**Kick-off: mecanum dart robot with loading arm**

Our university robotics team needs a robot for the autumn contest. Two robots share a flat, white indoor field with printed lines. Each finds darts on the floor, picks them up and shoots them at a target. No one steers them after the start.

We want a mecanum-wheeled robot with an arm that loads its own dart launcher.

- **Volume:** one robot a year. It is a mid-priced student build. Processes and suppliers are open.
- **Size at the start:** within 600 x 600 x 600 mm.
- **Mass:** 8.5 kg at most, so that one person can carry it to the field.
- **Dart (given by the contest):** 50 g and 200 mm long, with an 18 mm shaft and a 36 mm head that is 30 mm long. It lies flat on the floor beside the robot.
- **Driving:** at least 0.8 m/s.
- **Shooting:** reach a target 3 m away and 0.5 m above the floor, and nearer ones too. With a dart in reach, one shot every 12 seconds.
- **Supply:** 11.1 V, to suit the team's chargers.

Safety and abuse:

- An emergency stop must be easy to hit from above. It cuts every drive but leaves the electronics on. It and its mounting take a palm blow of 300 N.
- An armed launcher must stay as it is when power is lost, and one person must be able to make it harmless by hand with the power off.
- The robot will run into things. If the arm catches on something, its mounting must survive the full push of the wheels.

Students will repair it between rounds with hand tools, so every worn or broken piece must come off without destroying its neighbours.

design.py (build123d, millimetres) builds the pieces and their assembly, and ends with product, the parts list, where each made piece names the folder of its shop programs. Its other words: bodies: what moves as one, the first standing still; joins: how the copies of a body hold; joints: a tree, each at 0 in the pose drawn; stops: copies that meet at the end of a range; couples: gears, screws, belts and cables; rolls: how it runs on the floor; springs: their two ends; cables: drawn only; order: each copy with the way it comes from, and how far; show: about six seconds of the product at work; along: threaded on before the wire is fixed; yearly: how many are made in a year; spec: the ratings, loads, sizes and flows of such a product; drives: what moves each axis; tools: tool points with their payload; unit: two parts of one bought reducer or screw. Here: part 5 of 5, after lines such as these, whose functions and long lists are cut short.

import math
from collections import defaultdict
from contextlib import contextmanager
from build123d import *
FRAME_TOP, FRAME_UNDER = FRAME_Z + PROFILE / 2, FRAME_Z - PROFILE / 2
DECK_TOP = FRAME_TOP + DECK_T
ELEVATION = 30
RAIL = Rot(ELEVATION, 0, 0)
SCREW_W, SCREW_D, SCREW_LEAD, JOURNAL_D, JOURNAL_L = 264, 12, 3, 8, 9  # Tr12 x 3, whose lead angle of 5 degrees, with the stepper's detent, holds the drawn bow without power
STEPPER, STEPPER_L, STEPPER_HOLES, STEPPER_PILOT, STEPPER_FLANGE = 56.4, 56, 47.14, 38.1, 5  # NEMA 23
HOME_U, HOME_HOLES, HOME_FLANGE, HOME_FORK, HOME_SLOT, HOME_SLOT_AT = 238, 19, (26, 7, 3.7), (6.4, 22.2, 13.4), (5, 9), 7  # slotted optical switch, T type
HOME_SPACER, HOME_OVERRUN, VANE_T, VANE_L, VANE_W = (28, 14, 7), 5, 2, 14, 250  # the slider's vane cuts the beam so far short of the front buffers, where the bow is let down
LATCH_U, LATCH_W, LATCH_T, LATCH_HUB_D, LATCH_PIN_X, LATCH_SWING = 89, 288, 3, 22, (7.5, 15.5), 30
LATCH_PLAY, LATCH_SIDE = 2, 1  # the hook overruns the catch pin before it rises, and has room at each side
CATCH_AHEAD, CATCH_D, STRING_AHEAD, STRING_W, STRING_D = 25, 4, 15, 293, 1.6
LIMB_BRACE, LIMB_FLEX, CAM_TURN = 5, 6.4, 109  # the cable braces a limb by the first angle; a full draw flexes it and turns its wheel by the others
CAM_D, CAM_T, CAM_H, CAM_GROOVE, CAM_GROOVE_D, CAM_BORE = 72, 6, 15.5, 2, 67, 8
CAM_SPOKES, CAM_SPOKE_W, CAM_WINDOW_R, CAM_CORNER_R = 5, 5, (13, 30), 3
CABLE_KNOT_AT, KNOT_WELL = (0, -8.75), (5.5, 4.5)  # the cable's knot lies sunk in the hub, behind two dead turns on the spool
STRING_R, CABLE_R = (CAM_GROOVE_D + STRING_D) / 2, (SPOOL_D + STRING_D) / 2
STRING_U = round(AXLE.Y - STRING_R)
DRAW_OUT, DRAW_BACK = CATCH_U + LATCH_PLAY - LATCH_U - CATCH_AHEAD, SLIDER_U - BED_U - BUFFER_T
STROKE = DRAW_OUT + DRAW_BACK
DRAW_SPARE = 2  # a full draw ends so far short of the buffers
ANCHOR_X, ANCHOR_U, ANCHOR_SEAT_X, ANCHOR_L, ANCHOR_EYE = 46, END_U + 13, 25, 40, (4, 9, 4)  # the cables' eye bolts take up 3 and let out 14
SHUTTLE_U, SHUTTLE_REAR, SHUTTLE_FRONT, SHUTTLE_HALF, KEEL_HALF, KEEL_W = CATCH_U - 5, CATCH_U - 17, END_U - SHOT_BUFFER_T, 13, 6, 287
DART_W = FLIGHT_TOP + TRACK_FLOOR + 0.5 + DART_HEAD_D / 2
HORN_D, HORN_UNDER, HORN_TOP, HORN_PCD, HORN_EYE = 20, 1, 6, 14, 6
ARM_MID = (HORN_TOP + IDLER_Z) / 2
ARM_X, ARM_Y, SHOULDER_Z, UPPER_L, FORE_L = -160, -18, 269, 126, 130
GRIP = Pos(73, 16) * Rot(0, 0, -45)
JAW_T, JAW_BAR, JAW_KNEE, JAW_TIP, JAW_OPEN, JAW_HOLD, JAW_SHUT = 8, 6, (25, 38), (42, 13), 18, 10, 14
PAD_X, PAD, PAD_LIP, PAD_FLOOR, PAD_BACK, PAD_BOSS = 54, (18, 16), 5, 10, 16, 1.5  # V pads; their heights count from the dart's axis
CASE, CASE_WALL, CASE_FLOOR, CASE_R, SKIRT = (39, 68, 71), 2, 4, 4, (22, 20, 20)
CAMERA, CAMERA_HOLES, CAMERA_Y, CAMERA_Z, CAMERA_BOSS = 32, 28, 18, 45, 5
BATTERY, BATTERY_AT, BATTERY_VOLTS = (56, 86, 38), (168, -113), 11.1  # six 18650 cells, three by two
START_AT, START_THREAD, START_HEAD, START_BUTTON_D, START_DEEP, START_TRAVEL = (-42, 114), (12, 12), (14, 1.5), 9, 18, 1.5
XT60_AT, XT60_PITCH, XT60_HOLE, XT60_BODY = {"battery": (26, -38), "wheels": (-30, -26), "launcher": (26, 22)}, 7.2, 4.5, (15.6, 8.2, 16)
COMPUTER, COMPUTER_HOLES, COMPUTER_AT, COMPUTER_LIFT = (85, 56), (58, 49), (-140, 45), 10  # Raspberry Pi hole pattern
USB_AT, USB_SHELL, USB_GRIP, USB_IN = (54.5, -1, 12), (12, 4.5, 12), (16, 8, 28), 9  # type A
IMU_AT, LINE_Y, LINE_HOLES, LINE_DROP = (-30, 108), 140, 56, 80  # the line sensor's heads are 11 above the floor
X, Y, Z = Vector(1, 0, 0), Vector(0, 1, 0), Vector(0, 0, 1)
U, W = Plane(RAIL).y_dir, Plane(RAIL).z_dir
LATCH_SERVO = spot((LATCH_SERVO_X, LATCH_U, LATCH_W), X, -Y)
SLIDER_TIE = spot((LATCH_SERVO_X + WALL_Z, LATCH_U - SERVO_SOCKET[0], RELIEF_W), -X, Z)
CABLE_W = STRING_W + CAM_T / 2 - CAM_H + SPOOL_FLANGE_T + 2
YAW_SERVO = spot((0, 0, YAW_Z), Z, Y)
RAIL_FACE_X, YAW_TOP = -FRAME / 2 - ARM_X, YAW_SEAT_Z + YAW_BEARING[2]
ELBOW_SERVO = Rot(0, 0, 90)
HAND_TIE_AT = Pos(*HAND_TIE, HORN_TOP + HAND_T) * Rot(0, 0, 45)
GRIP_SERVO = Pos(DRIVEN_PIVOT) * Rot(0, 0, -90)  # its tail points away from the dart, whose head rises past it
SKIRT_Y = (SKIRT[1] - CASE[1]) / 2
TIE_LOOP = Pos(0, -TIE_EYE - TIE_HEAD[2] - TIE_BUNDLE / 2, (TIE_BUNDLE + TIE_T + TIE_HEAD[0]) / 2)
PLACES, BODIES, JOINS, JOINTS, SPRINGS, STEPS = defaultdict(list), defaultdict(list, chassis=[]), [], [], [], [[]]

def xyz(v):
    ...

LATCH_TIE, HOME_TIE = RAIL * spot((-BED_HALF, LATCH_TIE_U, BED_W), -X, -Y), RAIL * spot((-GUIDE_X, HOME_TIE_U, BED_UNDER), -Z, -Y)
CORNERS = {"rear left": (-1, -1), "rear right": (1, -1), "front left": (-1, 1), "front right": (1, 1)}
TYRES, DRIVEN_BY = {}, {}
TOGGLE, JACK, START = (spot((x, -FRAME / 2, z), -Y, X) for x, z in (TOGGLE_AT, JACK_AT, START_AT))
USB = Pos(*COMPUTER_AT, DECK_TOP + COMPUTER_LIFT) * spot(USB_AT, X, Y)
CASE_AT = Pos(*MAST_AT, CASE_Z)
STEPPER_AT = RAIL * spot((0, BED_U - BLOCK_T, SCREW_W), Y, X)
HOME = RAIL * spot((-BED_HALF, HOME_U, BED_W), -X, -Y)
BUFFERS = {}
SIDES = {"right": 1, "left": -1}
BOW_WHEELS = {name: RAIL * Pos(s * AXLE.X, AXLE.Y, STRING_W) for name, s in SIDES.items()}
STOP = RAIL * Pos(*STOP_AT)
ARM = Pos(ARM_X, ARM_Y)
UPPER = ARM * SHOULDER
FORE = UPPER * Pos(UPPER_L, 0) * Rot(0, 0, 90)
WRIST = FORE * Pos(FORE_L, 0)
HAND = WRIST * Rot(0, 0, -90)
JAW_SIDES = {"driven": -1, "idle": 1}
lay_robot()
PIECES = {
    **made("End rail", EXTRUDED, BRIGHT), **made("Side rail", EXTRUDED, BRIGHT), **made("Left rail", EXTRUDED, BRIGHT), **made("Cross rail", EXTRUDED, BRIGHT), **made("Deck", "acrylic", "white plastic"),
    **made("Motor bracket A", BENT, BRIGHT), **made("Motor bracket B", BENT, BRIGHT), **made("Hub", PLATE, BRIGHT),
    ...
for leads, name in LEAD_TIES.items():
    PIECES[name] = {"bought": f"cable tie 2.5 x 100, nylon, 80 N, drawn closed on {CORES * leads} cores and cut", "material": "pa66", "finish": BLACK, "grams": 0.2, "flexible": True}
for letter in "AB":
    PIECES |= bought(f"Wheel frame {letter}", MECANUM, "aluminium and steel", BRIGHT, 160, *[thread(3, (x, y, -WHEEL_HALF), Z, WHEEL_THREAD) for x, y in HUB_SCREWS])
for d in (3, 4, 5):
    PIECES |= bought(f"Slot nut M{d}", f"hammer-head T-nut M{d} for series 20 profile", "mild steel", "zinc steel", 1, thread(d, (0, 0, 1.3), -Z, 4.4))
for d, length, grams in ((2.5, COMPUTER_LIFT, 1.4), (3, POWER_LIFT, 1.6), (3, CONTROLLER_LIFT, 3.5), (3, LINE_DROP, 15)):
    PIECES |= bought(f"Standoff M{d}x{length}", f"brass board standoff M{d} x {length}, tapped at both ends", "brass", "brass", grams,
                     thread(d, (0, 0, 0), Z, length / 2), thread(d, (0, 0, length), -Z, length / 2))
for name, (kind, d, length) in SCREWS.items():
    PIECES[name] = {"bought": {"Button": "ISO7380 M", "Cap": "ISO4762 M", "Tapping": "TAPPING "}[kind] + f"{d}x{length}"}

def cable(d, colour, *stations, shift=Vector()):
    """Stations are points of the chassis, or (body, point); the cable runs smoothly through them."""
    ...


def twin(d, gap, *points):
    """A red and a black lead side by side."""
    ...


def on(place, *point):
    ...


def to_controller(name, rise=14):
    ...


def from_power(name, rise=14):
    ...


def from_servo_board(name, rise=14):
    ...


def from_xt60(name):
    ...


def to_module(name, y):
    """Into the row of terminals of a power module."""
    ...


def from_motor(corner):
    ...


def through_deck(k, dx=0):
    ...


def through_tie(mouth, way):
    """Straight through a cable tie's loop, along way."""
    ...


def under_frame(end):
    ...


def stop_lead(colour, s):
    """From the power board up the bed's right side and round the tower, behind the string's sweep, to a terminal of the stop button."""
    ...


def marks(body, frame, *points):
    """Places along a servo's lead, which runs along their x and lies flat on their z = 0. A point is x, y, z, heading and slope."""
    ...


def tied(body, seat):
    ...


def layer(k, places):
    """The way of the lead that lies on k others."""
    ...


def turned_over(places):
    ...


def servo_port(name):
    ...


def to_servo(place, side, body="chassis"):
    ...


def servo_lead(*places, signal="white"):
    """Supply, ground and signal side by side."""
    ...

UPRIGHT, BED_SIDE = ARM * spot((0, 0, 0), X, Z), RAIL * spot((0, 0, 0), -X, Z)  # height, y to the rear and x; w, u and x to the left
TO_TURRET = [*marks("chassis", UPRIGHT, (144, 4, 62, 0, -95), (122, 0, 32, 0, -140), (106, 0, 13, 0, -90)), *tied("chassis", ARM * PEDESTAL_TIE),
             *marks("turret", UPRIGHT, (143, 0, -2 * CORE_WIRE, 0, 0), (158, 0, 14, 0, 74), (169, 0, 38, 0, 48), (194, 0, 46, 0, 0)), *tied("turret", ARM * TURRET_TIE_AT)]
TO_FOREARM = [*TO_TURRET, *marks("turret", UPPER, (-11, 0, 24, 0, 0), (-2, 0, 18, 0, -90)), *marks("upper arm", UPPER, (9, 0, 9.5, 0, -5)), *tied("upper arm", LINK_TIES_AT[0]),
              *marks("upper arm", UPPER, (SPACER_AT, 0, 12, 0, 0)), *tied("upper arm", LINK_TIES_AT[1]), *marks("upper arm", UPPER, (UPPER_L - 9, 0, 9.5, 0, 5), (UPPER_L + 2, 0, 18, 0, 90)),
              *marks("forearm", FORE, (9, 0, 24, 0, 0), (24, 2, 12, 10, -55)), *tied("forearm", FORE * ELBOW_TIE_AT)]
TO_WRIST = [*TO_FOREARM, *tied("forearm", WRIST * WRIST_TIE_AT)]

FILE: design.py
def bow_cords(name):
    """Half of the string, which unwinds from the wheel's rim, and the cable, which is looped through its eye bolt and winds on the spool. Each ends at its knot."""
    s, limb, wheel = SIDES[name], f"{name} limb", f"{name} bow wheel"
    round_ = lambda r, angle, w=0: on(BOW_WHEELS[name], s * r * math.cos(math.radians(angle)), r * math.sin(math.radians(angle)), w)
    spool = CABLE_W - STRING_W
    string = cable(STRING_D, "#d8d8d8", *[("shuttle", on(RAIL, s * x, STRING_U, STRING_W)) for x in (0, KEEL_HALF)], *[(limb, round_(STRING_R, a)) for a in (-90, -65, -40)],
                   *[(wheel, round_(STRING_R, a)) for a in (0, 45, 80, 88)], *[(wheel, round_(r, 90)) for r in (CAM_GROOVE_D / 2, CAM_GROOVE_D / 2 - 1, CAM_WINDOW_R[1] - 2)])
    return string + cable(STRING_D, "#d8d8d8", *[on(RAIL, s * (ANCHOR_X + x), ANCHOR_U + u, CABLE_W) for x, u in ((1, 3), (1, -1), (7, -6), (14, -7))],
                          *[(limb, round_(CABLE_R, a, spool)) for a in (90, 30, -30)], (wheel, round_(CABLE_R, -70, spool + 1)), *[(wheel, on(BOW_WHEELS[name], *CABLE_KNOT_AT, w)) for w in (-CAM_T / 2 - 1, 0)])


# Supply rails
#   11.1 V battery, 40 A: XT60 to the power board. All peaks together are 31.4 A: wheels 16.8, servos 10.7, stepper 2, logic 1.9.
#   The charge socket has a 3 A fuse of its own. The power board's small plugs all differ, and its outlets do not take the battery's plug.
#   11.1 V logic, through a 3 A fuse of its own and the main switch: controller (its own 5 V), logic regulator, and the relays' coils by way of the stop button.
#   11.1 V drives, 29.5 A at their peak, through the 30 A fuse and the 30 A relay: wheels (20 A fuse, XT60), stepper driver (5 A fuse, XT60), servo regulator (15 A fuse, XT30).
#   7.4 V, 15 A from the servo regulator: servo board, with a 3 A socket and a resettable fuse for each of the six servos, which stall at 2.4 A.
#   5 V, 5 A from the logic regulator: vision computer and, by USB, camera.
# Drivers and inputs
#   Wheel motors (2.3 A) and encoders: an H-bridge whose shunt and comparator chop the current at 4.2 A, and two inputs of the controller each, by a six-wire lead with a 5 A plug.
#   Stepper: stepper driver, set to 2 A, four wires; step and direction from the controller. Home switch: controller.
#   Servos: a three-wire lead each from the servo board, whose bus hangs on the controller's UART.
#   Inertial and line sensors, and the converter that reads the battery's voltage: controller's I2C. Camera: vision computer, which talks to the controller by UART. No brakes, no fans.
#   The stop button drops the drives' relay and the small relay that holds it in; only the start button pulls them in again. A contact of the small relay tells the controller.
#   Without power a drawn bow stays as it is: the stepper's detent holds the lead screw even without friction, and the string pulls the latch shut. The safety's pin then blocks the hook, and a key in the stepper's back lets the bow down.
#   The bow counts as cocked whenever the home switch's beam is clear. Homing runs forward and so lets it down, as the controller also does below 9.9 V; the hook is not moved before.
RED, PLUG_GAP = "#d0202a", X * XT60_PITCH
CABLES = [
    *twin(3.5, PLUG_GAP, *from_xt60("battery"), (134, -68, 162), (152, -92, 157), (156, -108, 146), (156, -110, DECK_TOP + BATTERY[2])),
    *twin(3, PLUG_GAP * 0.7, *from_xt60("wheels"), (72, -62, 166), (84, -120, 162), (99, -158, 156), *to_controller("motor feed", 20)),
    *twin(3, Y * 5, *from_xt60("launcher"), (104, 22, 160), (50, 40, 150), *to_module("Stepper driver", 26)),
    *twin(3, Y * 5, *from_power("servos"), (90, 14, 152), (0, -38, 156), (-64, -60, 150), *to_module("Servo regulator", -16)),
    *twin(3, X * 5, *to_module("Servo regulator", 12)[::-1], (-78, -42, 142), (-56, -62, 142), *from_servo_board("feed")[::-1]),
    *cable(3, RED, *from_power("logic"), (66, 8, 148), (56, -80, 158), (62, -150, 150), *to_controller("logic feed")),
    *twin(1.8, X * 3.5, *from_power("computer"), (96, 48, 132), (106, 86, 106), (104, 116, 118), *to_module("Logic regulator", -12)),
    *twin(1.8, Y * 3.5, *to_module("Logic regulator", 12)[::-1], (78, 128, 138), (20, 120, 124), (-60, 132, 110), (-144, 106, 112), (COMPUTER_AT[0] - 20, 72, 130), (COMPUTER_AT[0] - 20, 69.5, 120)),
    *twin(1.8, X * 4.5, *from_power("main switch"), (62, -74, 150), (54, -130, 150), (42, -176, 132), (8, -173, 122), on(TOGGLE, 0, 0, -24), on(TOGGLE, 0, 0, -17)),
    *cable(2.5, "black", *from_power("start"), (78, -76, 152), (54, -136, 142), (42, -172, 140), (20, -172, 132), (-26, -171, 122), on(START, 5, 0, -28), on(START, 2.5, 0, -START_DEEP - 4)),
    *twin(1.8, Z * 3.5, *from_power("charge"), (92, -76, 156), (62, -140, 162), (38, -176, 148), (-22, -173, 136), on(JACK, 0, 0, -22), on(JACK, 0, 0, -13)),
    *stop_lead(RED, -1), *stop_lead("black", 1),
    *cable(4, RED, *from_motor("rear right"), (86, -164, 68), (112, -162, 78), *through_deck(0, -2.5), (130, -166, 132), *to_controller("rear right")),
    *cable(4, RED, *from_motor("rear left"), *under_frame(-1), (118, -172, 79), *through_deck(0, 2.5), (134, -152, 134), *to_controller("rear left")),
    *cable(4, "black", *from_motor("front right"), (86, 164, 68), (118, 156, 78), *through_deck(1, -2.5), (120, 158, 116), (106, 140, 104), (132, 108, 104), (158, 40, 104), (156, -44, 126), (138, -76, 150), *to_controller("front right")),
    *cable(4, "black", *from_motor("front left"), *under_frame(1), (116, 164, 76), *through_deck(1, 2.5), (156, 134, 108), (166, 40, 104), (163, -46, 128), (142, -84, 154), *to_controller("front left")),
    *cable(4, "black", on(STEPPER_AT, STEPPER / 2 + 6, 0, 8 - STEPPER_L), on(STEPPER_AT, STEPPER / 2 + 20, 0, 10 - STEPPER_L), (56, -120, 178), (46, -50, 162), *to_module("Stepper driver", -8)),
    *cable(3, "#8fd6a8", *to_module("Stepper driver", -28)[::-1], (44, -50, 150), (50, -130, 156), *to_controller("stepper")),
    *cable(2.5, "black", *[on(HOME, 0, y, HOME_SPACER[2] + HOME_SLOT_AT) for y in (-1, -12)], on(RAIL, -42, 226, 214), on(RAIL, -24, 190, 221), *through_tie(HOME_TIE, -U), on(RAIL, -16, 60, 218),
           (0, -68, 190), (34, -68, 166), (53, -100, 160), *to_controller("home")),
    *cable(2.5, "white", *from_servo_board("bus"), (-44, -30, 146), (34, -66, 146), (50, -98, 150), *to_controller("servo bus")),
    *cable(2.5, "white", (COMPUTER_AT[0] + 12, 69.5, 120), (COMPUTER_AT[0] + 12, 70, 134), (-60, 76, 142), (30, 74, 142), (48, 0, 142), (52, -64, 142), *to_controller("computer")),
    *cable(2.5, "grey", (IMU_AT[0] + 13, IMU_AT[1], DECK_TOP + 4), (10, 104, 106), (44, 76, 108), (47, 10, 108), (48, -44, 110), (60, -70, 132), *to_controller("inertia")),
    *cable(2.5, "grey", (0, LINE_Y, FRAME_TOP - LINE_DROP + 6), *through_deck(2), (18, 118, 112), (38, 84, 108), (40, 10, 108), (41, -50, 112), (44, -78, 136), *to_controller("line")),
    *cable(3.5, "black", on(CASE_AT, 0, CAMERA_Y - 4, CAMERA_Z), on(CASE_AT, 0, -8, CAMERA_Z), on(CASE_AT, 0, SKIRT_Y, 20), on(CASE_AT, 0, SKIRT_Y, -SKIRT[2]), on(CASE_AT, 10, SKIRT_Y, -45),
           (-97, -158, 130), (-70, -116, 112), (-40, -72, 136), (-34, -10, 136), *[on(USB, *p) for p in ((-30, 4, 52), (-8, 0, 50), (0, 0, 38), (0, 0, USB_SHELL[2] - USB_IN + USB_GRIP[2]))]),
    *servo_lead(*servo_port("yaw"), *marks("chassis", UPRIGHT, (150, 24, 62, 0, -95), (126, 21, 10, 0, -90), (146, 20, -12, 0, 0), (170, 20, 4, 0, 80), (180, 20, 22, 0, 0)), *to_servo(ARM * YAW_SERVO, -1)),
    *servo_lead(*servo_port("shoulder"), *layer(3, TO_TURRET), *marks("turret", UPPER, (-26, -7, 23, -55, -15), (-21, -21, 4, -90, -70), (-20, -23, -18, -90, -95)), *turned_over(to_servo(UPPER, -1, "turret"))),
    *servo_lead(*servo_port("elbow"), *layer(2, TO_FOREARM), *marks("forearm", FORE, (51, -4, 4, -90, 0), (37, -12, 4, 180, 0), (25, -17, -12, 200, -80)), *to_servo(FORE * ELBOW_SERVO, -1, "forearm")),
    *servo_lead(*servo_port("wrist"), *layer(1, TO_WRIST), *marks("forearm", WRIST, (-41, 15, -2, 70, 0), (-35, 26, -14, 20, -70), (-26, 25, -25, -20, -20)), *to_servo(WRIST, 1, "forearm"), signal="#e8d44a"),
    *servo_lead(*servo_port("grip"), *layer(0, TO_WRIST), *marks("forearm", WRIST, (-37, -3, 2, -20, 50), (-26, -5, 18, 0, 45), (-8, 0, 25, 0, 0), (0, 0, 19, 0, -90)), *marks("hand", HAND, (8, 3, 12.5, 20, -5)),
                *layer(0, tied("hand", HAND * HAND_TIE_AT)), *marks("hand", HAND, (41, 37, 12, 65, 0), (52, 50, -2, 25, -55), (69, 51, -21, -10, -25), (87, 37, -26, -75, 0)), *to_servo(HAND * GRIP_SERVO, 1, "hand")),
    *servo_lead(*turned_over(servo_port("latch")), *marks("chassis", BED_SIDE, (176, 80, 56, 65, 0), (212, 121, 48, 0, 0)), *tied("chassis", LATCH_TIE * TIE_LOOP),
                *marks("chassis", BED_SIDE, (204, 70, 54, 180, 10), (180, 86, 70, 90, 15), (198, 104, 80, 0, 0)), *marks("slider", RAIL * SLIDER_TIE, (-30, 0, 20, 0, -25)),  # a hanging loop gives the slider its stroke
                *layer(0, tied("slider", RAIL * SLIDER_TIE)), *marks("slider", RAIL * SLIDER_TIE, (12, 0, -6, 0, -90)), *to_servo(RAIL * LATCH_SERVO, -1, "slider")),
    *bow_cords("right"), *bow_cords("left"),
]

SERVO_DRIVE = {"rated": 0.85, "peak": 1.7, "speed": 260}
TOOL = (GRIP * Pos(PAD_X, 0, HORN_TOP + JAW_T / 2)).position
ARM_HOME, ARM_OUT = (dict(zip(("yaw", "shoulder", "elbow", "wrist"), pose)) for pose in ((0, 0, 0, 0), (-90, 10, -30, 100)))


def reach(x, z, jaws):
    """The pose, with the arm turned across the robot, that brings the pads to x, z. Angles count from upright toward the left; jaws is the way they point."""
    hand = jaws + 45
    wrist = Vector(z - SHOULDER_Z, ARM_X - x) - Vector(TOOL.X, TOOL.Y).rotate(Axis.Z, hand)
    bend = math.copysign(math.acos((wrist.length**2 - UPPER_L**2 - FORE_L**2) / (2 * UPPER_L * FORE_L)), jaws)
    shoulder = math.degrees(math.atan2(wrist.Y, wrist.X) - math.atan2(FORE_L * math.sin(bend), UPPER_L + FORE_L * math.cos(bend)))
    elbow = math.degrees(bend) - 90
    return {"yaw": -90, "shoulder": round(shoulder, 1), "elbow": round(elbow, 1), "wrist": round(hand - shoulder - elbow, 1)}


def pads(angle):
    return {f"{name} pad": angle for name in JAW_SIDES}


# The camera finds the dart, which is gripped 84 from its tail, head forward. The arm lowers it onto the track, which lifts its head until its tail lies in the cradle,
# 17 ahead of the pusher, give or take 15, and slides back. The camera checks the head's place on the track before the shot.
PICK_X, PICK_Z, PICK_JAWS = -298, 14, 172
LOAD_Z = DART_W / math.cos(math.radians(ELEVATION)) + (ARM_Y + ARM_MID - TOOL.Z) * math.tan(math.radians(ELEVATION))
ARM_OVER, ARM_NEAR, ARM_LOAD = (reach(0, LOAD_Z + rise, jaws) for rise, jaws in ((82, -150), (28, -172), (0, -180)))
CATCH_AT, FULL_DRAW, HOOK_BACK = DRAW_OUT - LATCH_PLAY / 2, DRAW_SPARE - DRAW_BACK, 0.7
DRAWN = FULL_DRAW - DRAW_OUT + LATCH_PLAY

product = {
    "name": "Mecanum dart robot with loading arm",
    "yearly": 1,
    "pieces": PIECES,
    "bodies": dict(BODIES),
    "joins": JOINS,
    "joints": JOINTS,
    "springs": SPRINGS,
    "stops": [{"joint": "draw", "at": -DRAW_BACK, "between": ["Slider-1", BUFFERS["home"][0]]}, {"joint": "draw", "at": DRAW_OUT, "between": ["Slider-1", BUFFERS["catch"][0]]},
              {"joint": "shuttle", "at": 0, "between": ["Shuttle-1", BUFFERS["shot"][0]]}, {"joint": "shuttle", "at": -STROKE, "between": ["Shuttle-1", "Slider-1"]}],
    "couples": [{"follows": "screw", "drive": "draw", "ratio": -360 / SCREW_LEAD, "between": ["Lead screw-1", "Lead nut-1"], "unit": True},  # it is the screw that drives the slider
                {"follows": "idle jaw", "drive": "grip", "ratio": 1, "between": ["Idle jaw-1", "Driven jaw-1"]},
                # Wheels and limbs start slowly and move fastest at full draw; the ratios are their means
                *[{"follows": f"{name} {part}", "drive": "shuttle", "ratio": -turn / STROKE, "cable": True} for name in SIDES for part, turn in (("bow wheel", CAM_TURN), ("limb", LIMB_FLEX))]],
    "drives": [*[{"joint": f"{corner} wheel", "by": DRIVEN_BY[f"{corner} wheel"], "rated": 0.88, "peak": 1.6, "speed": 1050} for corner in CORNERS],
               *[{"joint": name, "by": DRIVEN_BY[name], **SERVO_DRIVE} for name in (*ARM_HOME, "grip", "latch")],
               {"joint": "draw", "by": DRIVEN_BY["draw"], "rated": 120, "peak": 450, "speed": 50}],  # rated at full speed; the peak is at a crawl
    "tools": [{"on": "Hand-1", "at": xyz(on(HAND, *TOOL)), "payload_kg": 0.05}],
    "rolls": {"along": [0, 1, 0], "wheels": [[f"{corner} wheel", *TYRES[corner]] for corner in CORNERS]},  # it also runs sideways and turns on the spot
    "cables": CABLES,  # a lead of several cores is drawn as one cable, and small plugs are left out
    "order": STEPS[0],  # leads are laid as their pieces go in, and the bow is strung last, slack, and braced by the nuts of its eye bolts; neither is a step here

    "show": [{"move": {"roll": 250, "draw": CATCH_AT, "grip": -JAW_OPEN, **ARM_OUT}, "seconds": 1.6},  # drive to the dart; the slider fetches the shuttle
             {"move": {"latch": LATCH_SWING, **reach(PICK_X, PICK_Z + 40, PICK_JAWS)}, "seconds": 0.5},
             {"move": reach(PICK_X, PICK_Z, PICK_JAWS), "seconds": 0.2},
             {"move": {"grip": JAW_HOLD}, "seconds": 0.2},
             {"move": {"draw": FULL_DRAW, "shuttle": DRAWN, **ARM_OVER}, "seconds": 3.3},  # draw the bow and swing the dart over the top
             {"move": {**ARM_NEAR, **pads(20)}, "seconds": 0.3},
             {"move": {**ARM_LOAD, **pads(ELEVATION)}, "seconds": 0.2},
             {"move": {"grip": 0, **pads(0)}, "seconds": 0.1},  # the springs level the pads again
             {"move": ARM_NEAR, "seconds": 0.15},
             {"move": {"roll": 400, **ARM_HOME}, "seconds": 0.7},
             {"move": {"latch": LATCH_SWING / 2, "shuttle": DRAWN - HOOK_BACK}, "seconds": 0.07},  # shoot: the hook's undercut first pushes the shuttle back
             {"move": {"latch": 0}, "seconds": 0.07},
             {"move": {"shuttle": 0}, "seconds": 0.1}],
    "spec": {"grams": 8500, "volts": BATTERY_VOLTS,
             "loads": [{"on": "Stop button body-1", "newtons": 300, "way": xyz(-W), "at": xyz(STOP.position)},  # a blow of the palm
                       {"on": "Pedestal-1", "newtons": 160, "way": xyz(-X), "at": xyz(on(ARM, 0, 0, YAW_TOP))}]},
}
